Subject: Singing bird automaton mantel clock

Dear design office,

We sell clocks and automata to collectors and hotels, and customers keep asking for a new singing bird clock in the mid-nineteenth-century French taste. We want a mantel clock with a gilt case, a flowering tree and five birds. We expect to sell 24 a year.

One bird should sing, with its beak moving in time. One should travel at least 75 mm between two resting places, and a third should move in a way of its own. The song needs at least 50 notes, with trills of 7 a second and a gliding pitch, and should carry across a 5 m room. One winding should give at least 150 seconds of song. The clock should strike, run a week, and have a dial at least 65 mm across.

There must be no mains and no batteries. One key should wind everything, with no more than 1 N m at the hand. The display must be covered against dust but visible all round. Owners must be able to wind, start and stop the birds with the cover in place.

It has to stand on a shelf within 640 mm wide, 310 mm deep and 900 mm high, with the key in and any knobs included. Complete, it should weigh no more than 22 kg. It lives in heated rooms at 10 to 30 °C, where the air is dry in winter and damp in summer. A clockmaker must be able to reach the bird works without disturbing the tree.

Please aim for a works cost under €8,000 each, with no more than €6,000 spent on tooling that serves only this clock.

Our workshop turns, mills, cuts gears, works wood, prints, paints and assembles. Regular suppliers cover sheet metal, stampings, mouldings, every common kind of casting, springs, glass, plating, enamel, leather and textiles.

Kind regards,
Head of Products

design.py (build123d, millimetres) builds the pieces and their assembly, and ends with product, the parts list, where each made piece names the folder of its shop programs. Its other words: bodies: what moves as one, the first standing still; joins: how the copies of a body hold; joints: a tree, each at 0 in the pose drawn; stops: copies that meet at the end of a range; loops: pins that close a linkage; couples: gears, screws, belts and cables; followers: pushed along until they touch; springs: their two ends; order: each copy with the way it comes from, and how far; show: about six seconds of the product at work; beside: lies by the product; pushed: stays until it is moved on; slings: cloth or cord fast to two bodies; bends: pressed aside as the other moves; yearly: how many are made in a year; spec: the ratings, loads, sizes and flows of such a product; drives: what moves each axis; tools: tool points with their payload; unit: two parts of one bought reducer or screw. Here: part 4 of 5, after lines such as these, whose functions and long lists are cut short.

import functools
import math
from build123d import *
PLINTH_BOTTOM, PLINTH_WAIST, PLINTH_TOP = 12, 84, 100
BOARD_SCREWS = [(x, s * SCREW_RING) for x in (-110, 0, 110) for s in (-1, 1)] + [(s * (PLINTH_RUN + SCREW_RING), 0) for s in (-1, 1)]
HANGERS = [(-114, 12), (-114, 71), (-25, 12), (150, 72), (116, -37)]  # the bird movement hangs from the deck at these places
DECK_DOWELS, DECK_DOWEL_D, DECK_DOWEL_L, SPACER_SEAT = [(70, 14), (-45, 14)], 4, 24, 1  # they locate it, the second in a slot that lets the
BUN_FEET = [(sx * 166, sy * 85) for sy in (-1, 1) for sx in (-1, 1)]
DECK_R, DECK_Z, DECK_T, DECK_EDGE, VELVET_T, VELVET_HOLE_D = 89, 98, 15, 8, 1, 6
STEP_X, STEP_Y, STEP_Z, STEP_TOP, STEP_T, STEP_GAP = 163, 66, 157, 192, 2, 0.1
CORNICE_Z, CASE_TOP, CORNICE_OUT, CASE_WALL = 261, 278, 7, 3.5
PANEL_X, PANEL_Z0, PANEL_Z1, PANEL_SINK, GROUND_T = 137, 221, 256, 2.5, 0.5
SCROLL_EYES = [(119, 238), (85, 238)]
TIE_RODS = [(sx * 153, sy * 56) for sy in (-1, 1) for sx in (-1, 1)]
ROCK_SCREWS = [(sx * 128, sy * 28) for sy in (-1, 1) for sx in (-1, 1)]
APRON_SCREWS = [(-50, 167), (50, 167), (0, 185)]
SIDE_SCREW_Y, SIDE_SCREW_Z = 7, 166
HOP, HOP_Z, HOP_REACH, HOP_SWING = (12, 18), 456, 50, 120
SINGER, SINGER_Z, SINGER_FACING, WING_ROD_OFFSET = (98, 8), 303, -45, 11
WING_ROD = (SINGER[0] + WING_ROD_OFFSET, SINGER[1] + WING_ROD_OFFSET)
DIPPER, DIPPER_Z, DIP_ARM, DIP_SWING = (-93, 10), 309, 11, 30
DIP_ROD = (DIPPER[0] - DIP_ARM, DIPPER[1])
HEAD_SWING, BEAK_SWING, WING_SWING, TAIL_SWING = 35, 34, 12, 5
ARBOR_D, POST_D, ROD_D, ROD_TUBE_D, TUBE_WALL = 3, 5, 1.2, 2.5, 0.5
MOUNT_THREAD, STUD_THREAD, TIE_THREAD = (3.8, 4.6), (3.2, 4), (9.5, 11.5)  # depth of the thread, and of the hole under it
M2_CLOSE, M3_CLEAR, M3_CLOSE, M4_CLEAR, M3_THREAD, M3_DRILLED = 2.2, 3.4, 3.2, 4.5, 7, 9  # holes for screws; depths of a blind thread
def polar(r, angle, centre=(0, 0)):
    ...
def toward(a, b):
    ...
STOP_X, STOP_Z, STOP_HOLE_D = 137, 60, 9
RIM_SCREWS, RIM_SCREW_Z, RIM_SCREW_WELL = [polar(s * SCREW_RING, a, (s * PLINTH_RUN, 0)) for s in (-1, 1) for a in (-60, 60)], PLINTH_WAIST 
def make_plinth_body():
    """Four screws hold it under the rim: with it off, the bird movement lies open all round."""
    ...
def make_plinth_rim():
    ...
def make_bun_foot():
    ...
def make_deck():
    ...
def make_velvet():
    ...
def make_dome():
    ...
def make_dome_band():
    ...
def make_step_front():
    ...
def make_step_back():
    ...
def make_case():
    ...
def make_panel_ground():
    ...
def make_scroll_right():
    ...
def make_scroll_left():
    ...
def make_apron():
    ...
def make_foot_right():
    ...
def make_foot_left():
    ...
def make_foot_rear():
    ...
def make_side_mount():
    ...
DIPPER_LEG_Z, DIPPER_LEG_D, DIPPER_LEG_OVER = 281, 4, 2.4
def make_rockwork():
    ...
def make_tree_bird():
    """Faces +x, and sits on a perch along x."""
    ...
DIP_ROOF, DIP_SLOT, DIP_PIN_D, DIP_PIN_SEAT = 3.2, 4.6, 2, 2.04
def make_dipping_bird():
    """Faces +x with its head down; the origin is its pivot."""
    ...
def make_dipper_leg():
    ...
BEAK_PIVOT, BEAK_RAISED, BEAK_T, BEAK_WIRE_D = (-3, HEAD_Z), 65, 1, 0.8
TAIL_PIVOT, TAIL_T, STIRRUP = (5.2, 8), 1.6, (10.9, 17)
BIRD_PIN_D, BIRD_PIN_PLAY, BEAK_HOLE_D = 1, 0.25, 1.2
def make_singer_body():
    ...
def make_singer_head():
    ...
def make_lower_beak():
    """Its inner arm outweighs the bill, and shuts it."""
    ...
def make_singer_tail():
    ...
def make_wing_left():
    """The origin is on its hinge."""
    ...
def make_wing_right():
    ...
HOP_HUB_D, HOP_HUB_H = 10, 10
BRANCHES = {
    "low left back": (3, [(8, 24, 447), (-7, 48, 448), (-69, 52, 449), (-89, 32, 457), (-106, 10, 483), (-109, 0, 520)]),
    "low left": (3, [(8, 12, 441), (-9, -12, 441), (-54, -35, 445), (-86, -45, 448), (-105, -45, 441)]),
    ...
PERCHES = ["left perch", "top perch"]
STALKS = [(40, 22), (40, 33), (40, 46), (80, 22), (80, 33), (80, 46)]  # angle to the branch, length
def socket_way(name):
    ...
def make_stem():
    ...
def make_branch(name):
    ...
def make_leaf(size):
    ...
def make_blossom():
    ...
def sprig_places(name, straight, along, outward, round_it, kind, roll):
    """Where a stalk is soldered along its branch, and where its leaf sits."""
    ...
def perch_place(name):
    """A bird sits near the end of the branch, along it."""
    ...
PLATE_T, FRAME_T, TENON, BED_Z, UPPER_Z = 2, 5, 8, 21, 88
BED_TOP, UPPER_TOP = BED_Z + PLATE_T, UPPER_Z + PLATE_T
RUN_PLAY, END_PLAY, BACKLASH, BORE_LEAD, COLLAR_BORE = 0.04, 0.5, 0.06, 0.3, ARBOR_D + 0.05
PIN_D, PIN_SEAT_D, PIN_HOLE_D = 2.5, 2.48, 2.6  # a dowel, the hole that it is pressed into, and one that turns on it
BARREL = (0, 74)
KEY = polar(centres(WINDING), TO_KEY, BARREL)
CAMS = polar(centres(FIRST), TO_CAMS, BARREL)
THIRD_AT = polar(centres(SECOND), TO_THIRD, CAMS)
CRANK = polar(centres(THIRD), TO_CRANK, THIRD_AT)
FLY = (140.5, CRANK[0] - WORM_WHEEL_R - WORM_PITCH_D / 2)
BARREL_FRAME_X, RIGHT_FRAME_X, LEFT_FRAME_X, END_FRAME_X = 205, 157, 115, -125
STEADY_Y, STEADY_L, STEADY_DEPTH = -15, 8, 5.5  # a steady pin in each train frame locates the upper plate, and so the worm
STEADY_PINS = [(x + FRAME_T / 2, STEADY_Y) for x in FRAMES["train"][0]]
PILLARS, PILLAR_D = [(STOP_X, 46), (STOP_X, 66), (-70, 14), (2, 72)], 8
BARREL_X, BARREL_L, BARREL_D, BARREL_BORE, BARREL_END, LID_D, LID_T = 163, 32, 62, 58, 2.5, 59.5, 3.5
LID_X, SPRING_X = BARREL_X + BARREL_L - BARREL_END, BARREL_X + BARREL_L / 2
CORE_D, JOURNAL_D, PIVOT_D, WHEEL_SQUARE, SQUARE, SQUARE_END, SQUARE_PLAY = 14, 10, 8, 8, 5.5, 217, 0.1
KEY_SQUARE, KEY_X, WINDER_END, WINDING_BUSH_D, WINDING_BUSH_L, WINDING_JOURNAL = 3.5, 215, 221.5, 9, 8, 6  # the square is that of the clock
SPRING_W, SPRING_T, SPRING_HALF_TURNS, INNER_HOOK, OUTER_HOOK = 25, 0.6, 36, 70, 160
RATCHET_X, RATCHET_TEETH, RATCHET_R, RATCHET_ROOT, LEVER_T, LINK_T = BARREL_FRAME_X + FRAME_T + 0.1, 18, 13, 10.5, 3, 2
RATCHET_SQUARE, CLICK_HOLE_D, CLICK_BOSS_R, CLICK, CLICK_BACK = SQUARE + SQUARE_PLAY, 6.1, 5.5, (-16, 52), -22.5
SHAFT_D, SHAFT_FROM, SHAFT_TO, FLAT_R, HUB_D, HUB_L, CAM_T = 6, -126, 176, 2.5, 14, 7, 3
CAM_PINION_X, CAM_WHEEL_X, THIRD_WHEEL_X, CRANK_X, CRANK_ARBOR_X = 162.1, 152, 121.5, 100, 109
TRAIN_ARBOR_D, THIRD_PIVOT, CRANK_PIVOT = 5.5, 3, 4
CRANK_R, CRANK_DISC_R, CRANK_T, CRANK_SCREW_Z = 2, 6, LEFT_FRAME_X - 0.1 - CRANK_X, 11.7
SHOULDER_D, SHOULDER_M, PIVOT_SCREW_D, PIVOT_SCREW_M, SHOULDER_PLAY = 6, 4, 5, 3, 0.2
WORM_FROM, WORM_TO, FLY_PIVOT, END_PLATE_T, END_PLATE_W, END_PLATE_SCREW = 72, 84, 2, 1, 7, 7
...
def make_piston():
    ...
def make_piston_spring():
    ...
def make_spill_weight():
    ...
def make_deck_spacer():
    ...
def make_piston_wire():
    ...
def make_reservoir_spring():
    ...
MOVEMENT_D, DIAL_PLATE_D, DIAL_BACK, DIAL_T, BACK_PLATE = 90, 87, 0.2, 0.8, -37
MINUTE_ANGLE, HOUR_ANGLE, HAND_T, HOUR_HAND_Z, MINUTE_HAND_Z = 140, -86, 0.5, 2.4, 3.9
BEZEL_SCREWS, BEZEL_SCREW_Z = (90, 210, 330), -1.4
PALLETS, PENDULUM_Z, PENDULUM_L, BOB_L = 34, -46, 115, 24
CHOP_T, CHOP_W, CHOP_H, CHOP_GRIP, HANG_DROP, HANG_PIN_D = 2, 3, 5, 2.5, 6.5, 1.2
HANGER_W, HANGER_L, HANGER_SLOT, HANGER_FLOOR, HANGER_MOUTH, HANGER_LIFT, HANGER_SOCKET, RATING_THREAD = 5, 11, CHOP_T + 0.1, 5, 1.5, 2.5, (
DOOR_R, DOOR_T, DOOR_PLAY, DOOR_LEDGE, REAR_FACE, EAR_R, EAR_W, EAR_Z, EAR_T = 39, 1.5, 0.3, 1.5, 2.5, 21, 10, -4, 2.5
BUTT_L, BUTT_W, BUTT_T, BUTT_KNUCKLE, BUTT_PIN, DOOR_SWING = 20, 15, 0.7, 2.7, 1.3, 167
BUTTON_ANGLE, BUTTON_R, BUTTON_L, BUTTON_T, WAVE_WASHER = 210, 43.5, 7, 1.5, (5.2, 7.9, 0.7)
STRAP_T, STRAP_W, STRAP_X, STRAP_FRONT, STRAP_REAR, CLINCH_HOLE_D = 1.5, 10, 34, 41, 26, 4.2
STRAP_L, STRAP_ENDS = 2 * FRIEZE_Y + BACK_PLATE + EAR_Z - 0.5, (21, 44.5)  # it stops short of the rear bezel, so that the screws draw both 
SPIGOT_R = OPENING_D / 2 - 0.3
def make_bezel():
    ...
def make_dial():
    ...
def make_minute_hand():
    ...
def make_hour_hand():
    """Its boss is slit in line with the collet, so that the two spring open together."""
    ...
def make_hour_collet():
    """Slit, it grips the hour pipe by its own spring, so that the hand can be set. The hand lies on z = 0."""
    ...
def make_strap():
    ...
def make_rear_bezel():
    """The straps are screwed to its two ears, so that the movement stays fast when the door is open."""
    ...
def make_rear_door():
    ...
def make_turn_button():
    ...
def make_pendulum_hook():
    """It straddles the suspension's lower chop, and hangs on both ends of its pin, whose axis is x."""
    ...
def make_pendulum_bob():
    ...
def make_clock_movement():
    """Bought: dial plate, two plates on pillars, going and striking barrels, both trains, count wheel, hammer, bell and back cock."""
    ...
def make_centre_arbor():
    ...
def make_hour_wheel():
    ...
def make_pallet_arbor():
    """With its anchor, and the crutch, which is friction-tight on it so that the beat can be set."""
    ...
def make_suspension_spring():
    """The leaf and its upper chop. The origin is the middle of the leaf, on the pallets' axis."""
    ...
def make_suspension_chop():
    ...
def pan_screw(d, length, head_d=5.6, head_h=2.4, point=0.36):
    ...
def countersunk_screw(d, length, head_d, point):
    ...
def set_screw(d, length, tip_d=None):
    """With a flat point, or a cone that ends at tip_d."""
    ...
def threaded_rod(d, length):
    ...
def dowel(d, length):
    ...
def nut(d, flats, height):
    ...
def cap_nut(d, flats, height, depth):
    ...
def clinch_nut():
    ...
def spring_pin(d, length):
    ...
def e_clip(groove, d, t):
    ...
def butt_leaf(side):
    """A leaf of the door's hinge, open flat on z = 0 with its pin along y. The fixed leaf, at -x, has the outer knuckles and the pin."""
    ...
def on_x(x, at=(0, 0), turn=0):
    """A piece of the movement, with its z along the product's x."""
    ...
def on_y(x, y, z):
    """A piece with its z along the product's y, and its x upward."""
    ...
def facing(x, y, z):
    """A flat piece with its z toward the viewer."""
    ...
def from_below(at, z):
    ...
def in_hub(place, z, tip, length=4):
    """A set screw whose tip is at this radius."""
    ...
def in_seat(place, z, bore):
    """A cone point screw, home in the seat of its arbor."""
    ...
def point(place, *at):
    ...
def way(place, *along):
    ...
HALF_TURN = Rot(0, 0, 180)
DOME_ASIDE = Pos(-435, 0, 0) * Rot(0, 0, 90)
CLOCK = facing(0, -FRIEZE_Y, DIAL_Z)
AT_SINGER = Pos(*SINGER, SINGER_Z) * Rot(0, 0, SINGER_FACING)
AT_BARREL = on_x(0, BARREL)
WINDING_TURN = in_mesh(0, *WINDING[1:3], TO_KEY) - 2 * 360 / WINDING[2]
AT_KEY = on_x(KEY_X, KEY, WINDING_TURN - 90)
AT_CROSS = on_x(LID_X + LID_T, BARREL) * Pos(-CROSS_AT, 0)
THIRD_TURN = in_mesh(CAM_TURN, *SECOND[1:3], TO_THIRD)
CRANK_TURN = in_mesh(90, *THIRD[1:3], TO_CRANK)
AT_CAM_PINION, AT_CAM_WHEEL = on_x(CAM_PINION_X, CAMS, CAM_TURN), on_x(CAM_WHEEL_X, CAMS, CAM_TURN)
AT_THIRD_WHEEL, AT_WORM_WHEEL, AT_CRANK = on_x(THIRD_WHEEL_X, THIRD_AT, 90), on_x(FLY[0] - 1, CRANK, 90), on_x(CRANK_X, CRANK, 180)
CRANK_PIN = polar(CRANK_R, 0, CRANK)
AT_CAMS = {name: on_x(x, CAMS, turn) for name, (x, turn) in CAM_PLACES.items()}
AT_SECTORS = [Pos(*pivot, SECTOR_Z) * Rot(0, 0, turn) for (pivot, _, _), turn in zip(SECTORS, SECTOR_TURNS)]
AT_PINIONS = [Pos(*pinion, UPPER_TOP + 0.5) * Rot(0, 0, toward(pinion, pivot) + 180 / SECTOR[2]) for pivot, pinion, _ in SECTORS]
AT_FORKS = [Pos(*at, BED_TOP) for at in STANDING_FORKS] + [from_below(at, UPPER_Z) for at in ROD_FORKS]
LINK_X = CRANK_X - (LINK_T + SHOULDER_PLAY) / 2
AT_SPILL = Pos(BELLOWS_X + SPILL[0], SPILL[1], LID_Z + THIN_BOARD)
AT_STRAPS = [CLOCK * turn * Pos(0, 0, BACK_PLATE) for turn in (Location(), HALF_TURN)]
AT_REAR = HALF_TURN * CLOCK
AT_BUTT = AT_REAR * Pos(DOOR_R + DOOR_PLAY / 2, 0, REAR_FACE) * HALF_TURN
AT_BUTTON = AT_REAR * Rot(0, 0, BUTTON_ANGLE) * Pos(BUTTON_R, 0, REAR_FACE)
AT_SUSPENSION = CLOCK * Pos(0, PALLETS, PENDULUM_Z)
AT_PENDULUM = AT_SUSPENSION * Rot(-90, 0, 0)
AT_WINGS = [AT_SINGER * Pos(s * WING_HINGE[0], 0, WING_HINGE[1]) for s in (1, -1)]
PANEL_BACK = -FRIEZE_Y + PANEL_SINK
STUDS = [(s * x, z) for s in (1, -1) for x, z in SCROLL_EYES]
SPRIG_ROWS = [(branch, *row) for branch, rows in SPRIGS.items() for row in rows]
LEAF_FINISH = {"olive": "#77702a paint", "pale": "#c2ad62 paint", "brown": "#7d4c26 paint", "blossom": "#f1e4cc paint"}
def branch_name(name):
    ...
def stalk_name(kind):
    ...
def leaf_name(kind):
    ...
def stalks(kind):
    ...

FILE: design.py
def leaves(kind):
    leaf = make_blossom() if kind == "blossom" else make_leaf(kind.split()[0])
    return [sprig_places(row[0], *row[2:])[1] * leaf for row in SPRIG_ROWS if row[1] == kind]


def each(piece, places):
    return [place * piece for place in places]


if __name__ == "__main__":
    note_cam, tree_bird = make_note_cam(), make_tree_bird()
    m2x3, m3x8, tapping, wood_screw = pan_screw(2, 3, 4, 1.6, 0.24), pan_screw(3, 8), pan_screw(2.9, 13, 5.5, point=2.32), pan_screw(3.5, 22, 6.6, 2.9, 2.8)
    assembly = Compound(children=[
        Location() * make_plinth_body(),  # Plinth body-1
        Location() * make_plinth_rim(),  # Plinth rim-1
        Pos(0, 0, PLINTH_BOTTOM) * make_bottom_board(),  # Bottom board-1
        *each(make_bun_foot(), [Pos(*at) for at in BUN_FEET]),  # Bun foot
        *each(countersunk_screw(3, 20, 6, 3.6), [from_below(at, PLINTH_BOTTOM + 0.1) for at in BOARD_SCREWS]),  # Board screw
        *each(wood_screw, [from_below(at, RIM_SCREW_Z) for at in RIM_SCREWS]),  # Rim screw
        Location() * make_deck(),  # Deck-1
        Location() * make_velvet(),  # Velvet-1
        DOME_ASIDE * make_dome(),  # Glass dome-1
        DOME_ASIDE * make_dome_band(),  # Dome band-1
        Location() * make_case(),  # Case-1
        Location() * make_step_front(),  # Step front-1
        HALF_TURN * make_step_back(),  # Step back-1
        Location() * make_foot_right(),  # Scroll foot right-1
        Location() * make_foot_left(),  # Scroll foot left-1
        *each(make_foot_rear(), [Pos(*TIE_RODS[2]) * HALF_TURN, Pos(*TIE_RODS[3])]),  # Scroll foot rear
        Pos(0, -STEP_Y, 0) * make_apron(),  # Apron-1
        *each(make_side_mount(), [Location(), HALF_TURN]),  # Side mount
        *each(pan_screw(3, 5), [on_y(x, STEP_T - STEP_Y, z) for x, z in APRON_SCREWS]
              + [turn * Pos(STEP_X - STEP_T, s * SIDE_SCREW_Y, SIDE_SCREW_Z) * Rot(0, -90, 0) for turn in (Location(), HALF_TURN) for s in (-1, 1)]),  # Mount screw
        *each(make_panel_ground(), [facing(0, PANEL_BACK, 0), Pos(0, PANEL_BACK - GROUND_T, 0) * HALF_TURN * Rot(90, 0, 0)]),  # Panel ground
        Pos(0, PANEL_BACK - GROUND_T, 0) * make_scroll_right(),  # Scroll panel right-1
        Pos(0, PANEL_BACK - GROUND_T, 0) * make_scroll_left(),  # Scroll panel left-1
        *each(threaded_rod(2, 10), [on_y(x, PANEL_BACK - GROUND_T + 7.2, z) for x, z in STUDS]),  # Panel stud
        *each(nut(2, 4, 1.6), [on_y(x, PANEL_BACK + 3, z) for x, z in STUDS]),  # Panel nut
        *each(threaded_rod(4, 104), [from_below(at, DECK_Z - 5) for at in TIE_RODS]),  # Tie rod
        *each(revolved(ring_section(4.3, 9, 0.8)), [from_below(at, DECK_Z) for at in TIE_RODS]),  # Tie washer
        *each(nut(4, 7, 3.2), [from_below(at, DECK_Z - 0.8) for at in TIE_RODS]),  # Tie nut
        Location() * make_rockwork(),  # Rockwork and trunk-1
        *each(pan_screw(2.9, 9.5, 5.5, point=2.32), [from_below(at, CASE_TOP - CASE_WALL) for at in ROCK_SCREWS]),  # Rockwork screw
        Location() * make_stem(),  # Stem-1
        Location() * make_branch("low left back"),  # Branch low left back-1
        Location() * make_branch("low left"),  # Branch low left-1
        Location() * make_branch("low front"),  # Branch low front-1
        Location() * make_branch("low right"),  # Branch low right-1
        Location() * make_branch("right"),  # Branch right-1
        Location() * make_branch("long right"),  # Branch long right-1
        Location() * make_branch("right back"),  # Branch right back-1
        Location() * make_branch("left perch"),  # Branch left perch-1
        Location() * make_branch("middle left"),  # Branch middle left-1
        Location() * make_branch("middle front"),  # Branch middle front-1
        Location() * make_branch("leader"),  # Branch leader-1
        Location() * make_branch("upper left"),  # Branch upper left-1
        Location() * make_branch("top perch"),  # Branch top perch-1
        Location() * make_branch("upper right"),  # Branch upper right-1
        Location() * make_branch("upper front"),  # Branch upper front-1
        Location() * make_branch("upper front left"),  # Branch upper front left-1
        Location() * make_branch("front right"),  # Branch front right-1
        Location() * make_branch("low back"),  # Branch low back-1
        Location() * make_branch("back left"),  # Branch back left-1
        Location() * make_branch("top back"),  # Branch top back-1
        Location() * make_branch("front"),  # Branch front-1
        *stalks(0),  # Stalk 40 x 22
        *stalks(1),  # Stalk 40 x 33
        *stalks(2),  # Stalk 40 x 46
        *stalks(3),  # Stalk 80 x 22
        *stalks(4),  # Stalk 80 x 33
        *stalks(5),  # Stalk 80 x 46
        *leaves("small olive"),  # Leaf small olive
        *leaves("small pale"),  # Leaf small pale
        *leaves("medium olive"),  # Leaf medium olive
        *leaves("medium pale"),  # Leaf medium pale
        *leaves("medium brown"),  # Leaf medium brown
        *leaves("large olive"),  # Leaf large olive
        *leaves("blossom"),  # Blossom

        *each(tree_bird, [perch_place(name) for name in PERCHES]),  # Perched bird
        Pos(HOP[0] - HOP_REACH, HOP[1], HOP_Z) * tree_bird,  # Hopping bird-1
        Pos(HOP[0] - ARBOR_D / 2, HOP[1], HOP_Z) * Rot(0, -90, 0) * make_hop_arm(),  # Hop arm-1
        Pos(*HOP, HOP_Z - HOP_HUB_H / 2) * HALF_TURN * make_hop_hub(),  # Hop hub-1
        Pos(*HOP) * make_hop_arbor(),  # Hop arbor-1
        Pos(*HOP) * make_length("hop tube"),  # Hop tube-1
        Pos(*DIPPER, DIPPER_Z) * make_dipping_bird(),  # Dipping bird-1
        Pos(*DIPPER, DIPPER_LEG_Z) * make_dipper_leg(),  # Dipper leg-1
        on_y(DIPPER[0], DIPPER[1] - 10, DIPPER_Z) * dowel(DIP_PIN_D, 20),  # Dipper pin-1
        Pos(*DIP_ROD) * make_length("dip rod"),  # Dip rod-1
        Pos(*DIP_ROD) * make_length("dip tube"),  # Dip tube-1
        AT_SINGER * make_singer_body(),  # Singer body-1
        AT_SINGER * make_singer_head(),  # Singer head-1
        AT_SINGER * on_x(-BEAK_T / 2, BEAK_PIVOT) * make_lower_beak(),  # Lower beak-1
        AT_SINGER * make_singer_tail(),  # Singer tail-1
        AT_WINGS[0] * make_wing_left(),  # Wing left-1
        AT_WINGS[1] * make_wing_right(),  # Wing right-1
        *each(dowel(BIRD_PIN_D, 12), [AT_SINGER * on_x(-6, BEAK_PIVOT), AT_SINGER * on_x(-6, TAIL_PIVOT)] + [place * on_y(0, -1.5, 0) for place in AT_WINGS]),  # Bird pin
        Pos(*SINGER) * make_length("singer post"),  # Singer post-1
        Pos(*SINGER) * make_head_tube(),  # Head tube-1
        *each(make_tube_bush(), [Pos(*at, LENGTHS[tube][3]) for at, tube in ((HOP, "hop tube"), (SINGER, "singer post"))]),  # Tube bush
        Pos(*SINGER) * make_length("beak wire"),  # Beak wire-1
        Pos(*WING_ROD) * make_length("wing rod"),  # Wing rod-1
        Pos(*WING_ROD) * make_length("wing tube"),  # Wing tube-1
        Pos(0, 0, BED_Z) * make_bedplate(),  # Bedplate-1
        Pos(0, 0, UPPER_Z) * make_upper_plate(),  # Upper plate-1
        on_x(BARREL_FRAME_X) * make_barrel_frame(),  # Barrel frame-1
        *each(make_train_frame(), [on_x(RIGHT_FRAME_X), on_x(LEFT_FRAME_X)]),  # Train frame
        on_x(END_FRAME_X) * make_end_frame(),  # End frame-1
        *each(make_pillar(), [Pos(*at, BED_TOP) for at in PILLARS]),  # Pillar
        *each(m3x8, [from_below(at, BED_Z) for at in frame_screws(2) + PILLARS]),  # Bedplate screw
        *each(m3x8, [Pos(*at, UPPER_TOP) for at in frame_screws(3) + PILLARS]),  # Upper plate screw
        *each(dowel(PIN_D, STEADY_L), [Pos(*at, UPPER_Z - STEADY_DEPTH) for at in STEADY_PINS]),  # Steady pin
        *each(dowel(DECK_DOWEL_D, DECK_DOWEL_L), [Pos(*at, DECK_Z - DECK_DOWEL_L / 2) for at in DECK_DOWELS]),  # Deck dowel
        *each(make_deck_spacer(), [Pos(*at, UPPER_TOP) for at in HANGERS]),  # Deck spacer
        *each(wood_screw, [from_below(at, UPPER_Z) for at in HANGERS]),  # Deck screw
        on_x(BARREL_X, BARREL) * make_barrel(),  # Barrel-1
        on_x(LID_X, BARREL) * make_barrel_lid(),  # Barrel lid-1
        AT_BARREL * make_barrel_arbor(),  # Barrel arbor-1
        on_x(SPRING_X, BARREL) * make_mainspring(),  # Mainspring-1
        on_x(SPRING_X, BARREL, INNER_HOOK) * Pos(CORE_D / 2, 0) * Rot(0, 90, 0) * make_spring_hook(),  # Spring hook-1
        on_x(SPRING_X, BARREL, OUTER_HOOK) * Pos(OUTER_HOOK_R, 0) * Rot(0, -90, 0) * make_barrel_hook(),  # Barrel hook-1
        on_x(STOP_FINGER_X, BARREL) * make_stop_finger(),  # Stop finger-1
        AT_CROSS * Pos(0, 0, SHOULDER_PLAY / 2) * make_stop_cross(),  # Stop cross-1
        on_x(WINDING_X, BARREL) * make_winding_wheel(),  # Winding wheel-1
        on_x(0, KEY, WINDING_TURN) * make_winding_pinion(),  # Winding pinion-1
        on_x(BARREL_FRAME_X + FRAME_T, KEY) * make_winding_bush(),  # Winding bush-1
        on_x(WINDING_GROOVE[0], KEY) * e_clip(*WINDING_CLIP),  # Winding clip-1
        on_x(RATCHET_X, BARREL) * make_ratchet(),  # Ratchet wheel-1
        AT_BARREL * Pos(0, 0, RATCHET_PIN_X) * Rot(0, 90, 0) * spring_pin(RATCHET_PIN_D, 10),  # Ratchet pin-1
        on_x(RATCHET_X + LEVER_T / 2, CLICK) * make_click(),  # Click-1
        on_x(BARREL_FRAME_X + FRAME_T, CLICK) * make_shoulder_screw(),  # Shoulder screw-1
        *each(make_pivot_screw(), [on_x(CRANK_X, CRANK_PIN) * Rot(180, 0, 0), AT_CROSS, AT_BUTTON]),  # Pivot screw
        AT_KEY * make_key_shank(),  # Key shank-1
        AT_KEY * Pos(0, 0, KEY_L - BOW_SLOT) * Rot(0, -90, 0) * make_key_bow(),  # Key bow-1
        on_x(0, CAMS, CAM_TURN) * make_cam_shaft(),  # Cam shaft-1
        AT_CAM_PINION * make_cam_pinion(),  # Cam pinion-1
        AT_CAM_WHEEL * make_cam_wheel(),  # Cam wheel-1
        on_x(0, THIRD_AT, THIRD_TURN) * make_third_arbor(),  # Third arbor-1
        AT_THIRD_WHEEL * make_third_wheel(),  # Third wheel-1
        on_x(0, CRANK, CRANK_TURN) * make_crank_arbor(),  # Crank arbor-1
        AT_WORM_WHEEL * make_worm_wheel(),  # Worm wheel-1
        AT_CRANK * make_crank(),  # Crank-1
        on_x(LINK_X, CRANK_PIN, toward(CRANK_PIN, PUMP_PIN)) * make_link(),  # Bellows link-1
        Pos(*FLY) * make_worm(),  # Worm-1
        *each(make_fly_vane(), [Pos(*FLY) * turn * facing(0, -FLY_FLAT, (VANE_FROM + VANE_TO) / 2) for turn in (Location(), HALF_TURN)]),  # Fly vane
        Pos(*FLY) * make_fly_pipe(),  # Fly pipe-1
        Pos(*FLY, FLY_FROM - FLY_SPRING_L) * make_fly_spring(),  # Fly spring-1
        Pos(*FLY, FLY_CLIP_Z) * e_clip(*FLY_CLIP),  # Fly clip-1
        Pos(*FLY, STOP_Z) * Rot(0, 90, 0) * spring_pin(*FLY_PIN),  # Fly pin-1
        Pos(*FLY, BED_Z - END_PLATE_T) * make_end_plate(),  # End plate-1
        *each(m2x3, [from_below(at, BED_Z - END_PLATE_T) for at in END_PLATE_SCREWS]),  # End plate screw
        AT_CAMS["Dip cam-1"] * make_dip_cam(),  # Dip cam-1
        AT_CAMS["Hop cam-1"] * make_hop_cam(),  # Hop cam-1
        AT_CAMS["Note cam-1"] * note_cam,  # Note cam-1
        AT_CAMS["Pitch cam-1"] * make_pitch_cam(),  # Pitch cam-1
        AT_CAMS["Star cam-1"] * make_star_cam(),  # Star cam-1
        AT_CAMS["Note cam-2"] * note_cam,  # Note cam-2
        AT_CAMS["Wing cam-1"] * make_wing_cam(),  # Wing cam-1
        *each(set_screw(3, CONE_SCREW_L, CONE_TIP_D), [in_seat(place, CAM_SCREW_Z, SHAFT_D) for place in AT_CAMS.values()] + [in_seat(place, SECTOR_SCREW_Z, SECTOR_BORE) for place in AT_SECTORS]),  # Cone screw
        *each(set_screw(3, 4), [in_hub(AT_CAM_WHEEL, WHEELS["cam wheel"][4], FLAT_R), in_hub(AT_CAM_PINION, WHEELS["cam pinion"][4], FLAT_R),
                                in_hub(AT_THIRD_WHEEL, WHEELS["third wheel"][4], TRAIN_ARBOR_D / 2 - 0.01), in_hub(AT_WORM_WHEEL, WHEELS["worm wheel"][4], TRAIN_ARBOR_D / 2 - 0.01),
                                in_hub(AT_CRANK, CRANK_SCREW_Z, (CRANK_PIVOT - RUN_PLAY) / 2)]),  # Set screw
        *each(make_fork(), AT_FORKS),  # Lever fork
        *each(dowel(PIN_D, FORK_W), [place * Pos(-FORK_W / 2, 0, FORK_PIN) * Rot(0, 90, 0) for place in AT_FORKS]),  # Lever pin
        *each(pan_screw(3, 6), [place * from_below((0, 0), -PLATE_T) for place in AT_FORKS]),  # Fork screw
        on_x(PITCH_X, PITCH_PIVOT) * make_pitch_lever(),  # Pitch lever-1
        on_x(WHISTLE_X, VALVE_PIVOT) * make_valve_lever(),  # Valve lever-1
        *each(make_rod_lever(), [on_x(x, ROD_PIVOT) for x in (SINGER[0], DIP_ROD[0])]),  # Rod lever
        on_x(WING_ROD[0], ROD_PIVOT) * make_wing_lever(),  # Wing lever-1
        *each(make_rod_tappet(), [Pos(*at, PAD_Z) for at in ROD_TAPPETS]),  # Rod tappet
        *each(nut(2, 4, 1.6), [from_below(at, ARM_Z) for at in ROD_TAPPETS]),  # Rod lock nut
        Pos(*HOP_SECTOR) * make_sector_arbor(),  # Sector arbor-1
        Pos(*HEAD_SECTOR) * make_head_sector_arbor(),  # Head sector arbor-1
        *each(dowel(FINGER_D, FINGER_L), [on_x(x + 3 - FINGER_L, (y, CAMS[1])) for (x, y), _, _ in SECTORS]),  # Follower pin
        *each(make_sector(), AT_SECTORS),  # Sector
        *each(make_upright_pinion(), AT_PINIONS),  # Upright pinion
        *each(make_leaf_spring(), [Pos(x, y, BED_TOP) * Rot(0, 0, turn) for x, y, turn in LEAF_SPRINGS]),  # Blade spring
        *each(m2x3, [Pos(*at, BED_TOP + LEAF_SPRING_T) for at in LEAF_SCREWS]),  # Spring screw
        on_y(STOP_X, 0, STOP_Z) * make_stop_rod(),  # Stop rod-1
        on_x(STOP_X - PILLAR_D / 2, (PILLARS[1][1], STOP_PIN_Z)) * dowel(PIN_D, PILLAR_D),  # Stop pin-1
        on_y(STOP_X, KNOB_Y + KNOB_STEM, STOP_Z) * make_stop_knob(),  # Stop knob-1
        Location() * make_spine(),  # Bellows spine-1
        *each(make_fixed_board(), [Pos(BELLOWS_X, 0, z) for z in (BED_TOP, MIDDLE_Z)]),  # Bellows board
        Pos(BELLOWS_X, 0, PUMP_Z) * make_pump_board(),  # Pump board-1
        on_x(CRANK_X - PUMP_PIN_L, PUMP_PIN) * dowel(PIN_D, PUMP_PIN_L),  # Pump pin-1
        Pos(BELLOWS_X, 0, LID_Z) * make_reservoir_lid(),  # Reservoir lid-1
        *each(make_bellows_skin(), [Pos(BELLOWS_X, 0, z - CHAMBER) for z in (PUMP_Z, MIDDLE_Z, LID_Z)]),  # Bellows skin
        *each(make_leather_hinge(), [Pos(BELLOWS_X, SPINE_BACK, z + SKIN_T) * Rot(0, 180, 0) for z in (PUMP_Z + PUMP_T, LID_Z + THIN_BOARD)]),  # Leather hinge
        *each(make_corner_patch(), [Pos(BELLOWS_X + s * BELLOWS_W / 2, SPINE_BACK, z + SKIN_LAP + PATCH_W / 2) * Rot(0, 90 * s, 0) for z in (PUMP_Z, LID_Z) for s in (-1, 1)]),  # Corner patch
        AT_SPILL * Pos(0, (SPILL_FLAP[1] - SPILL_FLAP[0]) / 2) * make_flap(SPILL_FLAP),  # Spill flap-1
        AT_SPILL * Pos(0, 0, SKIN_T) * make_spill_weight(),  # Spill weight-1
        *each(make_flap(FLAP), [facing(x, y, z) for x, y in ((INLET_X, SPINE_BACK + SKIN_T), (OUTLET_X, SPINE_FRONT)) for z in PORT_Z]),  # Valve flap
        facing(0, SPINE_FRONT, 0) * make_valve_chest(),  # Valve chest-1
        Pos(WHISTLE_X, AIRWAY_Y, 0) * make_length("spine plug"),  # Spine plug-1
        on_y(WHISTLE_X, 0, CAMS[1]) * make_length("valve guide"),  # Valve guide-1
        on_y(WHISTLE_X, 0, CAMS[1]) * make_length("valve stem"),  # Valve stem-1
        on_y(WHISTLE_X, VALVE_BACK - TAPPET_L, CAMS[1]) * cap_nut(2, 4, TAPPET_L, TAPPET_DEPTH),  # Tappet nut-1
        facing(WHISTLE_X, VALVE_BACK - TAPPET_L, CAMS[1]) * nut(2, 4, 1.6),  # Tappet lock nut-1
        facing(WHISTLE_X, SPINE_FRONT, CAMS[1]) * make_valve_pad(),  # Valve pad-1
        facing(WHISTLE_X, SPINE_FRONT - SKIN_T, CAMS[1]) * make_valve_pallet(),  # Valve pallet-1
        facing(WHISTLE_X, SPINE_FRONT - CHEST_DEPTH + VALVE_SPRING_L, CAMS[1]) * make_valve_spring(),  # Valve spring-1
        on_y(WHISTLE_X, WHISTLE_Y, WHISTLE_Z) * make_whistle_tube(),  # Whistle tube-1
        on_y(WHISTLE_X, WHISTLE_Y, WHISTLE_Z) * make_whistle_plug(),  # Whistle plug-1
        on_y(WHISTLE_X, WHISTLE_Y + WHISTLE_L, WHISTLE_Z) * make_whistle_cap(),  # Whistle cap-1
        on_y(WHISTLE_X, PISTON_Y, WHISTLE_Z) * make_piston(),  # Whistle piston-1
        on_y(WHISTLE_X, PISTON_Y + PISTON_L, WHISTLE_Z) * make_piston_spring(),  # Piston spring-1
        Pos(WHISTLE_X, 0, WHISTLE_Z) * make_piston_wire(),  # Piston wire-1
        Pos(BELLOWS_X, SPINE_FRONT, SPINE_TOP) * make_reservoir_spring(),  # Reservoir spring-1
        *each(tapping, [from_below(at, BED_Z) for at in SPINE_SCREWS] + [Pos(BELLOWS_X, SPINE_SCREWS[0][1], SPINE_TOP + RESERVOIR_SPRING_T)]),  # Bellows screw
        CLOCK * make_clock_movement(),  # Clock movement-1
        CLOCK * Rot(0, 0, MINUTE_ANGLE) * make_centre_arbor(),  # Centre arbor-1
        CLOCK * make_hour_wheel(),  # Hour wheel-1
        CLOCK * Pos(0, PALLETS) * make_pallet_arbor(),  # Pallet arbor-1
        CLOCK * Pos(0, 0, DIAL_BACK) * make_dial(),  # Dial-1
        CLOCK * make_bezel(),  # Bezel-1
        *each(set_screw(2, 4), [in_hub(CLOCK * Rot(0, 0, a), BEZEL_SCREW_Z, SPIGOT_R - 4.1) for a in BEZEL_SCREWS]),  # Bezel screw
        CLOCK * Pos(0, 0, HOUR_HAND_Z) * Rot(0, 0, HOUR_ANGLE) * make_hour_hand(),  # Hour hand-1
        CLOCK * Pos(0, 0, HOUR_HAND_Z) * Rot(0, 0, HOUR_ANGLE + 180) * make_hour_collet(),  # Hour collet-1
        CLOCK * Pos(0, 0, MINUTE_HAND_Z) * Rot(0, 0, MINUTE_ANGLE) * make_minute_hand(),  # Minute hand-1
        CLOCK * Pos(0, 0, MINUTE_HAND_Z + HAND_T) * nut(2, 4, 1.6),  # Hand nut-1
        *each(make_strap(), AT_STRAPS),  # Strap
        *each(clinch_nut(), [place * Pos(STRAP_REAR, 0, STRAP_T - STRAP_L) for place in AT_STRAPS]),  # Strap nut
        *each(pan_screw(2, 4, 4, 1.6, 0.24), [place * from_below((STRAP_FRONT, 0), -STRAP_T) for place in AT_STRAPS]),  # Strap screw
        AT_REAR * make_rear_bezel(),  # Rear bezel-1
        *each(m3x8, [AT_REAR * Pos(s * STRAP_REAR, 0, EAR_Z + EAR_T) for s in (-1, 1)]),  # Door screw
        AT_REAR * Pos(0, 0, REAR_FACE - DOOR_T) * make_rear_door(),  # Rear door-1
        AT_BUTT * butt_leaf(-1),  # Hinge fixed leaf-1
        AT_BUTT * butt_leaf(1),  # Hinge moving leaf-1
        AT_BUTTON * make_turn_button(),  # Turn button-1
        AT_BUTTON * Pos(0, 0, BUTTON_T) * revolved(ring_section(*WAVE_WASHER)),  # Wave washer-1
        AT_SUSPENSION * make_suspension_spring(),  # Suspension spring-1
        AT_SUSPENSION * make_suspension_chop(),  # Suspension chop-1
        AT_PENDULUM * Pos(0, 0, -HANG_DROP) * make_pendulum_hook(),  # Pendulum hook-1
        AT_PENDULUM * from_below((0, 0), HANGER_SOCKET[1] - HANGER_L - HANG_DROP) * make_length("pendulum rod"),  # Pendulum rod-1
        AT_PENDULUM * Pos(0, 0, -PENDULUM_L - BOB_L / 2) * make_pendulum_bob(),  # Pendulum bob-1
        AT_PENDULUM * from_below((0, 0), -PENDULUM_L - BOB_L / 2) * revolved([(1, 0), (2, 0), (2, 2.6), (4, 2.6), (4, 4.6), (1, 4.6)]),  # Rating nut-1
    ])


# ---------------------------------------------------------------- product

def copies(name, last, first=1):
    return [f"{name}-{k}" for k in range(first, last + 1)]


def made(material, finish, *names):
    return {name: {"folder": name.lower().replace(" ", "_"), "material": material, "finish": finish} for name in names}


def bought(size, *names):
    return {name: {"bought": size} for name in names}


def thread(male, d, pitch, start, end):
    return {"male": male, "d": d, "pitch": pitch, "from": list(start), "to": list(end)}


def hinge(name, on, moves, at, axis, **more):
    return {"name": name, "type": "hinge", "on": on, "moves": moves, "at": list(at), "axis": list(axis), **more}


def slide(name, on, moves, at, axis, **more):
    return {**hinge(name, on, moves, at, axis, **more), "type": "slide"}


def put(names, along=None, travel=30, **more):
    names = [names] if isinstance(names, str) else list(names)
    return {"put": names, **({"from": list(along), "travel": travel} if along else {}), **more}


def group(name, *steps):
    return {"group": name, "steps": list(steps)}


def sprig_copies():
    """For each sprig: its branch, stalk and leaf."""
    seen, names = [], []
    for row in SPRIG_ROWS:
        pair = [stalk_name(row[6]), leaf_name(row[1])]
        seen += pair
        names.append((branch_name(row[0]) + "-1", *(f"{name}-{seen.count(name)}" for name in pair)))
    return names


UP, DOWN, RIGHT, LEFT, BACK, FRONT = (0, 0, 1), (0, 0, -1), (1, 0, 0), (-1, 0, 0), (0, 1, 0), (0, -1, 0)
GILT, PINK, BRASS, STEEL = "gold", "#b4586a paint", "brass C360", "free-cutting steel 11SMnPb30"
MOVEMENT = "Paris eight-day striking clock movement with spring motor, 90 mm plates, anchor escapement, 12:1 motion-work reducer"
BUTT_HINGE = "brass butt hinge 20 x 15 x 0.7, 2 screws a leaf, 0.6 kg a pair"
HUBS = {**AT_CAMS, "Sector-1": AT_SECTORS[0], "Sector-2": AT_SECTORS[1], "Cam wheel-1": AT_CAM_WHEEL, "Cam pinion-1": AT_CAM_PINION, "Third wheel-1": AT_THIRD_WHEEL, "Worm wheel-1": AT_WORM_WHEEL, "Crank-1": AT_CRANK}
SET_SCREWS = dict(zip(HUBS, copies("Cone screw", 9) + copies("Set screw", 5)))
ROD_LEVERS, SECTOR_ARBORS = ["Rod lever-1", "Wing lever-1", "Rod lever-2"], ["Sector arbor-1", "Head sector arbor-1"]
SINGER_SIDE, SINGER_BACK = way(AT_SINGER, 1, 0, 0), way(AT_SINGER, 0, 1, 0)


def with_screws(*hubs):
    return [name for hub in hubs for name in (hub, SET_SCREWS[hub])]


def slid_on(hub, along, travel):
    return [put(hub, along, travel), put(SET_SCREWS[hub], way(HUBS[hub], 1, 0, 0), 45)]


def forked(k, lever_name, along, *more):
    return group(f"follower {k}", put(f"Lever fork-{k}"), put(lever_name, along, 25), put(f"Lever pin-{k}", RIGHT, 12), *more)


def dressed(name):
    """A branch, with its stalks soldered on and then its leaves glued to them."""
    sprigs = [(names, sprig_places(row[0], *row[2:])) for row, names in zip(SPRIG_ROWS, sprig_copies()) if row[0] == name]
    return group(name, put(branch_name(name) + "-1"), *[put(names[1], way(places[0], 1, 0, 0), 10) for names, places in sprigs],
                 *[put(names[2], way(places[1], 0, 0, -1), 10) for names, places in sprigs])


def planted(name):
    """A dressed branch goes into its socket; the upper left one is first lowered between its neighbours."""
    along = [round(v, 4) for v in socket_way(name)]
    return put("@" + name, path=[[9.5 * v for v in along], [0, 0, 90]]) if name == "upper left" else put("@" + name, along, 25)


pieces = {
    **made("plywood", PINK, "Plinth body", "Plinth rim"), **made("beech", PINK, "Bun foot"), **made("plywood", "birch", "Bottom board", "Deck", "Bellows board", "Pump board", "Reservoir lid"),
    **made("fabric", "#4d0c1b paint", "Velvet"), **made("leather", "#9a6238 paint", "Dome band"),
    "Glass dome": {"bought": "blown oval glass dome 472 x 190 x 700", "material": "glass", "finish": "clear", "grams": 3600},
    **made("brass CC754S", GILT, "Case", "Scroll foot right", "Scroll foot left", "Scroll foot rear", "Apron", "Side mount", "Scroll panel right", "Scroll panel left"),
    **made("brass C260", "#8a7028 paint", "Step front", "Step back"), **made("brass C260", "#3b2c10 paint", "Panel ground"), **made(BRASS, GILT, "Bezel", "Rear bezel"), **made("brass C260", GILT, "Rear door", "Turn button"),
    **made("PA12", "#6e6044 paint", "Rockwork and trunk"), **made("PA12", "#37312b paint", "Stem"),
    **made("brass C260", "#37312b paint", *map(branch_name, BRANCHES)), **made("brass C260", "#55502a paint", *map(stalk_name, range(len(STALKS)))),

    **{leaf_name(kind): {"folder": "blossom" if kind == "blossom" else "leaf_" + kind.split()[0], "material": "fabric", "finish": LEAF_FINISH[kind.split()[-1]]} for kind in sorted({row[1] for row in SPRIG_ROWS})},
    "Perched bird": {"folder": "tree_bird", "material": "resin", "finish": "#343c30 paint"}, "Hopping bird": {"folder": "tree_bird", "material": "resin", "finish": "#232a36 paint"},
    **made("resin", "#2f5148 paint", "Dipping bird"), **made("resin", "#1f7048 paint", "Singer body"), **made("resin", "#6b5a26 paint", "Singer head"),
    **made("PA12", "#33291c paint", "Singer tail"), **made("PA12", "#9a6636 paint", "Wing left", "Wing right"),
    **made("brass C260", "brass", "Lower beak", "Bedplate", "Upper plate", "Barrel frame", "Train frame", "End frame", "Strap",
           "Head tube", "Valve guide", "Whistle tube", "Valve stem", "Piston wire", "Pendulum rod"), **made("phosphor bronze", "bronze", "Fly vane"),
    **made(BRASS, "brass", "Pillar", "Barrel", "Barrel lid", "Cam wheel", "Third wheel", "Worm wheel", "Crank", "Bellows link", "Note cam", "Pitch cam", "Wing cam", "Dip cam", "Hop cam", "Star cam", "Lever fork",
           "Sector", "Fly pipe", "Winding bush", "Tube bush", "Stop knob", "Valve pallet", "Whistle plug", "Whistle cap", "Whistle piston", "Pendulum bob", "Pendulum hook", "Hour collet", "Deck spacer", "Spill weight"),
    **made(BRASS, "#1c1814 paint", "Hop arm", "Hop hub", "Dipper leg"), **made("brass C260", "#1c1814 paint", "Hop tube", "Singer post", "Wing tube", "Dip tube"),
    **made("steel C45", "steel", "Barrel arbor", "Cam shaft", "Cam pinion", "Third arbor", "Crank arbor", "Worm", "Winding wheel", "Winding pinion"),
    **made("case-hardening steel 16MnCr5", "steel", "Ratchet wheel", "Click", "Rod lever", "Wing lever", "Pitch lever", "Valve lever", "Stop finger", "Stop cross"),
    **made(STEEL, "steel", "Shoulder screw", "Pivot screw", "Sector arbor", "Head sector arbor", "Upright pinion", "Rod tappet", "Stop rod", "Spring hook"),
    **made("mild steel S235", "steel", "Barrel hook"), **made("stainless steel 304", "steel", "Hop arbor"),
    **made("structural steel S355", "blackened steel", "Key shank", "Key bow"), **made("spring steel", "blackened steel", "Hour hand", "Minute hand"), **made("copper", "white paint", "Dial"),
    **made("spring steel", "steel", "Blade spring", "Reservoir spring", "Valve spring", "Piston spring", "Fly spring", "End plate", "Beak wire", "Wing rod", "Dip rod"),
    **made("maple", "maple", "Bellows spine", "Valve chest", "Spine plug"), **made("leather", "#e6dcc0 paint", "Bellows skin", "Leather hinge", "Corner patch", "Valve flap", "Spill flap", "Valve pad"),
    "Mainspring": {"bought": "clock mainspring 25 x 0.6 x 2100, hole ends, 2.8 N m", "material": "spring steel", "finish": "blackened steel", "grams": 246},
    "Ratchet pin": {"bought": "slotted spring pin ISO 8752 2 x 10, heavy duty, 2.82 kN", "material": "spring steel", "finish": "oiled spring steel", "grams": 0.146, "flexible": True},
    "Fly pin": {"bought": "slotted spring pin ISO 8752 2 x 16, heavy duty, 2.82 kN", "material": "spring steel", "finish": "oiled spring steel", "grams": 0.24, "flexible": True},
    "Wave washer": {"bought": "wave spring washer 5.2 x 7.9 x 0.1, three waves, 1.1 free, 13 N at 0.7", "material": "spring steel", "finish": "oiled spring steel", "grams": 0.022, "flexible": True},
    "Cone screw": {"bought": "set screw with cone point ISO 4027 M3 x 5", "material": "steel", "finish": "blackened steel", "grams": 0.2, "threads": [thread(True, 3, 0.5, (0, 0, 0), (0, 0, -CONE_SCREW_L))]},
    "Hinge fixed leaf": {"bought": BUTT_HINGE, "material": "brass", "finish": "brass", "grams": 1.4}, "Hinge moving leaf": {"bought": BUTT_HINGE, "material": "brass", "finish": "brass", "grams": 1.0},
    "Clock movement": {"bought": MOVEMENT, "material": "brass", "finish": "brass", "grams": 640,
                       "threads": [thread(False, 2, 0.4, (s * STRAP_FRONT, 0, BACK_PLATE), (s * STRAP_FRONT, 0, BACK_PLATE + 2)) for s in (-1, 1)]},
    "Centre arbor": {"bought": MOVEMENT, "material": "steel", "finish": "steel", "grams": 3, "threads": [thread(True, 2, 0.4, (0, 0, MINUTE_HAND_Z + HAND_T), (0, 0, MINUTE_HAND_Z + 2.8))]},
    "Hour wheel": {"bought": MOVEMENT, "material": "brass", "finish": "brass", "grams": 4},
    "Pallet arbor": {"bought": MOVEMENT, "material": "steel", "finish": "steel", "grams": 4},
    "Suspension spring": {"bought": MOVEMENT, "material": "spring steel", "finish": "steel", "grams": 0.3}, "Suspension chop": {"bought": MOVEMENT, "material": "brass", "finish": "brass", "grams": 0.3},
    **bought("WOOD 3x20", "Board screw"), **bought("ISO7045 M3x5", "Mount screw"), **bought("ROD M2x10", "Panel stud"), **bought("ISO4032 M2", "Panel nut", "Hand nut", "Tappet lock nut", "Rod lock nut"),
    **bought("ROD M4x104", "Tie rod"), **bought("ISO7089 M4", "Tie washer"), **bought("ISO4032 M4", "Tie nut"), **bought("TAPPING 2.9x9.5", "Rockwork screw"), **bought("TAPPING 2.9x13", "Bellows screw"),
    **bought("ISO7045 M3x8", "Bedplate screw", "Upper plate screw", "Door screw"), **bought("ISO7045 M3x6", "Fork screw"), **bought("ISO7045 M2x3", "Spring screw", "End plate screw"), **bought("ISO7045 M2x4", "Strap screw"),
    **bought("TAPPING 3.5x22", "Deck screw", "Rim screw"), **bought("CLINCH M3", "Strap nut"), **bought("DIN1587 M2", "Tappet nut"),
    **bought("ISO4026 M3x4", "Set screw"), **bought("ISO4026 M2x4", "Bezel screw"), **bought("DIN466 M2", "Rating nut"),
    **bought("DIN6799 2.3", "Fly clip"), **bought("DIN6799 5", "Winding clip"),
    **bought("ISO2338 2x20", "Dipper pin"), **bought("ISO2338 1x12", "Bird pin"), **bought("ISO2338 4x24", "Deck dowel"),
    **bought("ISO2338 2.5x8", "Lever pin", "Steady pin", "Stop pin"), **bought("ISO2338 2.5x32", "Follower pin"), **bought("ISO2338 2.5x24", "Pump pin"),
}
for name in ("Mainspring", "Blade spring", "Reservoir spring", "Hour collet"):
    pieces[name]["flexible"] = True
pieces["Barrel hook"]["set"] = True
pieces["Case"]["threads"] = [thread(False, 4, 0.7, (*at, STEP_TOP - 3), (*at, STEP_TOP - 3 + TIE_THREAD[0])) for at in TIE_RODS]
for name, side in (("Scroll panel right", 1), ("Scroll panel left", -1)):
    pieces[name]["threads"] = [thread(False, 2, 0.4, (side * x, 0, z), (side * x, -STUD_THREAD[0], z)) for x, z in SCROLL_EYES]
# Shoulder and pivot screws, set screws and the hop arm go in with thread-locking compound
for name, pitch in (("shoulder", 0.7), ("pivot", 0.5)):
    (size, reach), (_, neck), _, _ = SHOULDERED[name]
    pieces[f"{name.title()} screw"]["threads"] = [thread(True, size, pitch, (0, 0, -reach), (0, 0, -neck))]
pieces["Barrel frame"]["threads"] = [thread(False, SHOULDER_M, 0.7, (*CLICK, 0), (*CLICK, FRAME_T))]
pieces["Crank"]["threads"] = [thread(False, PIVOT_SCREW_M, 0.5, (-CRANK_R, 0, 0), (-CRANK_R, 0, CRANK_THREAD[0]))]
pieces["Barrel lid"]["threads"] = [thread(False, PIVOT_SCREW_M, 0.5, (-CROSS_AT, 0, 0), (-CROSS_AT, 0, LID_T))]
pieces["Rear bezel"]["threads"] = [thread(False, PIVOT_SCREW_M, 0.5, *[(*polar(BUTTON_R, BUTTON_ANGLE), z) for z in (EAR_Z, REAR_FACE)])]
pieces["Rod tappet"]["threads"] = [thread(True, 2, 0.4, (0, 0, -ROD_TAPPET_L), (0, 0, -PAD_T - PAD_NECK[1]))]
for name, tappet_y in (("Rod lever", ROD_TAPPET_Y), ("Wing lever", WING_TAPPET_Y)):
    pieces[name]["threads"] = [thread(False, 2, 0.4, *[(tappet_y - ROD_PIVOT[0], ARM_Z + up - ROD_PIVOT[1], 0) for up in (0, ARM_H)])]
pieces["Stop rod"]["threads"] = [thread(True, 3, 0.5, (0, 0, KNOB_Y + STOP_NECK[1]), (0, 0, KNOB_Y + STOP_STUD))]
pieces["Stop knob"]["threads"] = [thread(False, 3, 0.5, (0, 0, -KNOB_STEM), (0, 0, M3_THREAD - KNOB_STEM))]
pieces["Pendulum rod"]["threads"] = [thread(True, 2, 0.4, *[(0, 0, LENGTHS["pendulum rod"][3] - back) for back in (0, RATING_THREAD)])]
pieces["Hop arm"]["threads"] = [thread(True, 3, 0.5, (0, 0, 0), (0, 0, HOP_ARM_THREAD))]
pieces["Hop hub"]["threads"] = [thread(False, 3, 0.5, (ARBOR_D / 2, 0, HOP_HUB_H / 2), (HOP_HUB_D / 2, 0, HOP_HUB_H / 2))]
pieces["Valve stem"]["threads"] = [thread(True, STEM_D, 0.4, *[(0, 0, LENGTHS["valve stem"][3] - back) for back in (0, STEM_THREAD)])]

bodies = {
    "frame": ["Plinth body-1"], "key": ["Key shank-1", "Key bow-1"], "winding pinion": ["Winding pinion-1", "Winding clip-1"],
    "winding arbor": ["Barrel arbor-1", "Spring hook-1", "Stop finger-1", "Winding wheel-1", "Ratchet wheel-1", "Ratchet pin-1"],
    "barrel": ["Barrel-1", "Barrel lid-1", "Barrel hook-1", "Mainspring-1", "Pivot screw-2"], "stop cross": ["Stop cross-1"], "click": ["Click-1"],
    "cam shaft": ["Cam shaft-1", *with_screws(*AT_CAMS, "Cam wheel-1", "Cam pinion-1")], "third arbor": ["Third arbor-1", *with_screws("Third wheel-1")],
    "crank": ["Crank arbor-1", "Pivot screw-1", *with_screws("Worm wheel-1", "Crank-1")], "stop": ["Stop rod-1", "Stop knob-1"],
    "fly": ["Worm-1", "Fly pin-1", "Fly clip-1", "Fly spring-1"], "vanes": ["Fly pipe-1", *copies("Fly vane", 2)],
    "link": ["Bellows link-1"], "pump board": ["Pump board-1", "Pump pin-1"], "reservoir lid": ["Reservoir lid-1", "Spill flap-1", "Spill weight-1"],
    "pitch lever": ["Pitch lever-1"], "piston": ["Whistle piston-1", "Piston wire-1"], "valve lever": ["Valve lever-1"], "valve": ["Valve stem-1", "Valve pallet-1", "Valve pad-1", "Tappet nut-1", "Tappet lock nut-1"],
    **{f"{motion} lever": [ROD_LEVERS[k], f"Rod tappet-{k + 1}", f"Rod lock nut-{k + 1}"] for k, motion in enumerate(("beak", "wing", "dip"))},
    "beak wire": ["Beak wire-1"], "wing rod": ["Wing rod-1"], "dip rod": ["Dip rod-1"],
    "hop sector": ["Sector arbor-1", "Follower pin-1", *with_screws("Sector-1")], "head sector": ["Head sector arbor-1", "Follower pin-2", *with_screws("Sector-2")],
    "hopping bird": ["Hop arbor-1", "Upright pinion-1", "Hop hub-1", "Hop arm-1", "Hopping bird-1"], "head": ["Head tube-1", "Upright pinion-2", "Singer head-1", "Bird pin-1"],
    "beak": ["Lower beak-1"], "tail": ["Singer tail-1"], "left wing": ["Wing left-1"], "right wing": ["Wing right-1"], "dipping bird": ["Dipping bird-1"],
    "minute hand": ["Centre arbor-1", "Minute hand-1", "Hand nut-1"], "hour hand": ["Hour wheel-1", "Hour hand-1", "Hour collet-1"],
    "pendulum": ["Pallet arbor-1", "Suspension chop-1", "Pendulum hook-1", "Pendulum rod-1", "Pendulum bob-1", "Rating nut-1"], "door": ["Rear door-1", "Hinge moving leaf-1"], "turn button": ["Turn button-1"],
}

BELLOWS_STACK = ["Bellows board-1", "Pump board-1", "Bellows board-2", "Reservoir lid-1"]
joins = (
    [["Deck-1", "Plinth rim-1", "glue"], ["Velvet-1", "Deck-1", "glue"], ["Dome band-1", "Glass dome-1", "glue"], ["Key bow-1", "Key shank-1", "solder"]]  # the key is silver-brazed with a torch
    + [[foot, "Bottom board-1", "glue"] for foot in copies("Bun foot", 4)] + [[tube + "-1", "Deck-1", "glue"] for tube in ("Hop tube", "Singer post", "Wing tube", "Dip tube")]
    + [["Stem-1", "Rockwork and trunk-1", "glue"], ["Dipper leg-1", "Rockwork and trunk-1", "glue"], ["Dipper pin-1", "Dipper leg-1", "glue"], ["Hopping bird-1", "Hop arm-1", "glue"],
       ["Singer body-1", "Singer post-1", "glue"], ["Singer head-1", "Head tube-1", "glue"], ["Bird pin-1", "Singer head-1", "glue"]]
    + [[pin, "Singer body-1", "glue"] for pin in copies("Bird pin", 4, 2)] + [[f"Perched bird-{k + 1}", branch_name(name) + "-1", "glue"] for k, name in enumerate(PERCHES)]
    + [[branch_name(name) + "-1", "Stem-1", "glue"] for name in BRANCHES]
    + [join for branch, stalk, leaf in sprig_copies() for join in ([stalk, branch, "solder"], [leaf, stalk, "glue"])]
    + [["Barrel lid-1", "Barrel-1", "press"], ["Spring hook-1", "Barrel arbor-1", "press"], ["Barrel hook-1", "Barrel-1", "stake"], ["Ratchet pin-1", "Barrel arbor-1", "press"],
       ["Winding bush-1", "Barrel frame-1", "press"], ["Fly pin-1", "Worm-1", "press"], ["Stop pin-1", "Pillar-2", "press"], ["Tube bush-1", "Hop tube-1", "solder"], ["Tube bush-2", "Singer post-1", "solder"],
       ["Hinge fixed leaf-1", "Rear bezel-1", "solder"], ["Hinge moving leaf-1", "Rear door-1", "solder"], ["Pendulum rod-1", "Pendulum hook-1", "solder"], ["Pendulum hook-1", "Suspension chop-1", "rests"],
       ["Pendulum bob-1", "Rating nut-1", "rests"], ["Suspension chop-1", "Suspension spring-1", "crimp"], ["Upright pinion-1", "Hop arbor-1", "solder"], ["Upright pinion-2", "Head tube-1", "solder"],
       ["Hour hand-1", "Hour collet-1", "solder"], ["Hour collet-1", "Hour wheel-1", "clamp"]] + [[f"Strap nut-{k}", f"Strap-{k}", "press"] for k in (1, 2)]
    + [[part, "Deck-1", "glue"] for part in copies("Deck dowel", 2) + copies("Deck spacer", 5)] + [[f"Steady pin-{k}", f"Train frame-{k}", "press"] for k in (1, 2)]
    + [[vane, "Fly pipe-1", "solder"] for vane in copies("Fly vane", 2)] + [[f"Lever pin-{k}", f"Lever fork-{k}", "press"] for k in range(1, 6)] + [[pin, arbor, "press"] for pin, arbor in zip(copies("Follower pin", 2), SECTOR_ARBORS)]
    + [[part, "Bellows spine-1", "glue"] for part in (*copies("Bellows board", 2), *copies("Leather hinge", 2), *copies("Corner patch", 4), *copies("Valve flap", 4), "Valve chest-1", "Spine plug-1", "Valve guide-1", "Whistle tube-1")]
    + [["Leather hinge-1", "Pump board-1", "glue"], ["Leather hinge-2", "Reservoir lid-1", "glue"], ["Pump pin-1", "Pump board-1", "glue"],
       *[[patch, board, "glue"] for patch, board in zip(copies("Corner patch", 4), ["Pump board-1"] * 2 + ["Reservoir lid-1"] * 2)],
       *[[skin, part, "glue"] for skin, *boards in zip(copies("Bellows skin", 3), BELLOWS_STACK, BELLOWS_STACK[1:]) for part in (*boards, "Bellows spine-1")],
       ["Spill flap-1", "Reservoir lid-1", "glue"], ["Spill weight-1", "Spill flap-1", "glue"],  # the wind lifts the free ends of this flap and of the four valve flaps, which have no joints
       ["Valve pallet-1", "Valve stem-1", "solder"], ["Valve pad-1", "Valve pallet-1", "glue"], ["Whistle plug-1", "Whistle tube-1", "solder"], ["Whistle cap-1", "Whistle tube-1", "glue"],
       ["Whistle piston-1", "Piston wire-1", "solder"]])

CLOCK_CENTRE = point(CLOCK, 0, 0, 0)
joints = [
    hinge("wind", "frame", "winding arbor", (BARREL_FRAME_X, *BARREL), LEFT, holds_by=["Click-1", "Ratchet wheel-1"]),
    hinge("winder", "frame", "winding pinion", (BARREL_FRAME_X, *KEY), RIGHT),
    slide("key", "winding pinion", "key", (KEY_X, *KEY), RIGHT, range=[0, 45], loose=True),
    hinge("click", "frame", "click", (RATCHET_X, *CLICK), RIGHT, range=[0, 8]),
    hinge("barrel", "frame", "barrel", (BARREL_X, *BARREL), LEFT),  # it turns on and on, four turns to each winding
    hinge("stopwork", "barrel", "stop cross", point(AT_CROSS, 0, 0, LINK_T / 2), RIGHT),
    hinge("cams", "frame", "cam shaft", (RIGHT_FRAME_X, *CAMS), RIGHT),
    hinge("third", "frame", "third arbor", (RIGHT_FRAME_X, *THIRD_AT), RIGHT),
    hinge("crank", "frame", "crank", (LEFT_FRAME_X, *CRANK), RIGHT),
    hinge("fly", "frame", "fly", (*FLY, BED_TOP), UP),
    hinge("fly slip", "fly", "vanes", (*FLY, FLY_FROM), UP, holds_by=["Fly spring-1", "Fly pipe-1"]),
    slide("stop", "frame", "stop", (STOP_X, PILLARS[0][1], STOP_Z), FRONT, range=[0, STOP_TRAVEL], holds_by=["Blade spring-4", "Stop rod-1"]),  # pushed in, it catches the pin of the worm and so halts the train
    hinge("pump", "frame", "pump board", (BELLOWS_X, SPINE_BACK + SKIN_T, PUMP_Z + PUMP_T), RIGHT, range=[-8, 7], flexes="Leather hinge-1"),
    hinge("link", "pump board", "link", (LINK_X, *PUMP_PIN), RIGHT),
    hinge("reservoir", "frame", "reservoir lid", (BELLOWS_X, SPINE_BACK + SKIN_T, LID_Z + THIN_BOARD), RIGHT, range=[0, 4], flexes="Leather hinge-2", holds_by="load"),
    hinge("pitch lever", "frame", "pitch lever", (PITCH_X, *PITCH_PIVOT), LEFT, range=[-PITCH_SWING, PITCH_SWING]),
    slide("piston", "frame", "piston", (WHISTLE_X, PISTON_Y, WHISTLE_Z), BACK, range=[-PISTON_STROKE / 2, PISTON_STROKE / 2]),
    hinge("valve lever", "frame", "valve lever", (WHISTLE_X, *VALVE_PIVOT), RIGHT, range=[0, 3.2]),
    slide("valve", "frame", "valve", (WHISTLE_X, SPINE_BACK, CAMS[1]), FRONT, range=[0, VALVE_LIFT]),
    hinge("beak lever", "frame", "beak lever", (SINGER[0], *ROD_PIVOT), LEFT, range=[0, rod_lever_swing(SINGER[1], BEAK_LIFT)]),
    hinge("wing lever", "frame", "wing lever", (WING_ROD[0], *ROD_PIVOT), LEFT, range=[0, rod_lever_swing(WING_ROD[1], WING_LIFT)]),
    hinge("dip lever", "frame", "dip lever", (DIP_ROD[0], *ROD_PIVOT), LEFT, range=[rod_lever_swing(DIP_ROD[1], -DIP_LIFT), 0]),
    hinge("hop sector", "frame", "hop sector", (*HOP_SECTOR, UPPER_Z), DOWN, range=[0, HOP_SWING / SECTOR_RATIO]),
    hinge("head sector", "frame", "head sector", (*HEAD_SECTOR, UPPER_Z), DOWN, range=[-HEAD_SWING / SECTOR_RATIO, HEAD_SWING / SECTOR_RATIO]),
    hinge("hop", "frame", "hopping bird", (*HOP, HOP_Z), UP, range=[0, HOP_SWING]),
    hinge("head", "frame", "head", (*SINGER, SINGER_Z), UP, range=[-HEAD_SWING, HEAD_SWING]),
    slide("beak wire", "head", "beak wire", (*SINGER, SINGER_Z), UP, range=[0, BEAK_LIFT]),
    slide("wing rod", "frame", "wing rod", (*WING_ROD, CASE_TOP), UP, range=[0, WING_LIFT]),
    slide("dip rod", "frame", "dip rod", (*DIP_ROD, CASE_TOP), UP, range=[-DIP_LIFT, 0]),
    hinge("beak", "head", "beak", point(AT_SINGER, 0, *BEAK_PIVOT), SINGER_SIDE, range=[0, BEAK_SWING]),
    hinge("tail", "frame", "tail", point(AT_SINGER, 0, *TAIL_PIVOT), SINGER_SIDE, range=[0, TAIL_SWING]),
    hinge("left wing", "frame", "left wing", point(AT_WINGS[0], 0, 5, 0), way(AT_SINGER, 0, -1, 0), range=[0, WING_SWING]),
    hinge("right wing", "frame", "right wing", point(AT_WINGS[1], 0, 5, 0), SINGER_BACK, range=[0, WING_SWING]),
    hinge("dip", "frame", "dipping bird", (*DIPPER, DIPPER_Z), BACK, range=[-DIP_SWING, 0]),
    hinge("minute", "frame", "minute hand", CLOCK_CENTRE, BACK),
    hinge("hour", "frame", "hour hand", CLOCK_CENTRE, BACK),
    hinge("pendulum", "frame", "pendulum", point(AT_SUSPENSION, 0, 0, 0), BACK, range=[-4, 4], flexes="Suspension spring-1", holds_by="load"),  # the escapement keeps it swinging, through the crutch
    hinge("button", "frame", "turn button", point(AT_BUTTON, 0, 0, 0), BACK, holds_by=["Wave washer-1", "Turn button-1"]),
    hinge("door", "frame", "door", point(AT_BUTT, 0, 0, BUTT_KNUCKLE / 2), way(AT_BUTT, 0, -1, 0), range=[0, DOOR_SWING], after={"button": 180}, holds_by="hand"),
]

order = [
    group("barrel", put("Barrel-1"), put("Barrel hook-1", path=[[0, *polar(-8, OUTER_HOOK)], [25, 0, 0]]), put("Mainspring-1", RIGHT, 35),
          group("arbor", put("Barrel arbor-1"), put("Spring hook-1", (0, *polar(1, INNER_HOOK)), 10)), put("@arbor", RIGHT, 45), put("Barrel lid-1", RIGHT, 35),
          put("Stop cross-1", RIGHT, 30), put("Pivot screw-2", RIGHT, 30), put("Stop finger-1", RIGHT, 30), put("Winding wheel-1", RIGHT, 30)),  # the finger goes on at its wound-up lock, with the spring let back a quarter to half a turn from tight
    group("winding", put("Barrel frame-1"), put("Winding bush-1", RIGHT, 15), put("Winding pinion-1", LEFT, 25), put("Winding clip-1", FRONT, 15)),
    group("third", put("Third arbor-1"), *slid_on("Third wheel-1", LEFT, 20)),
    group("crank", put("Crank arbor-1"), *slid_on("Worm wheel-1", RIGHT, 30)),
    group("shaft", put("Cam shaft-1"), *slid_on("Cam wheel-1", RIGHT, 40)),
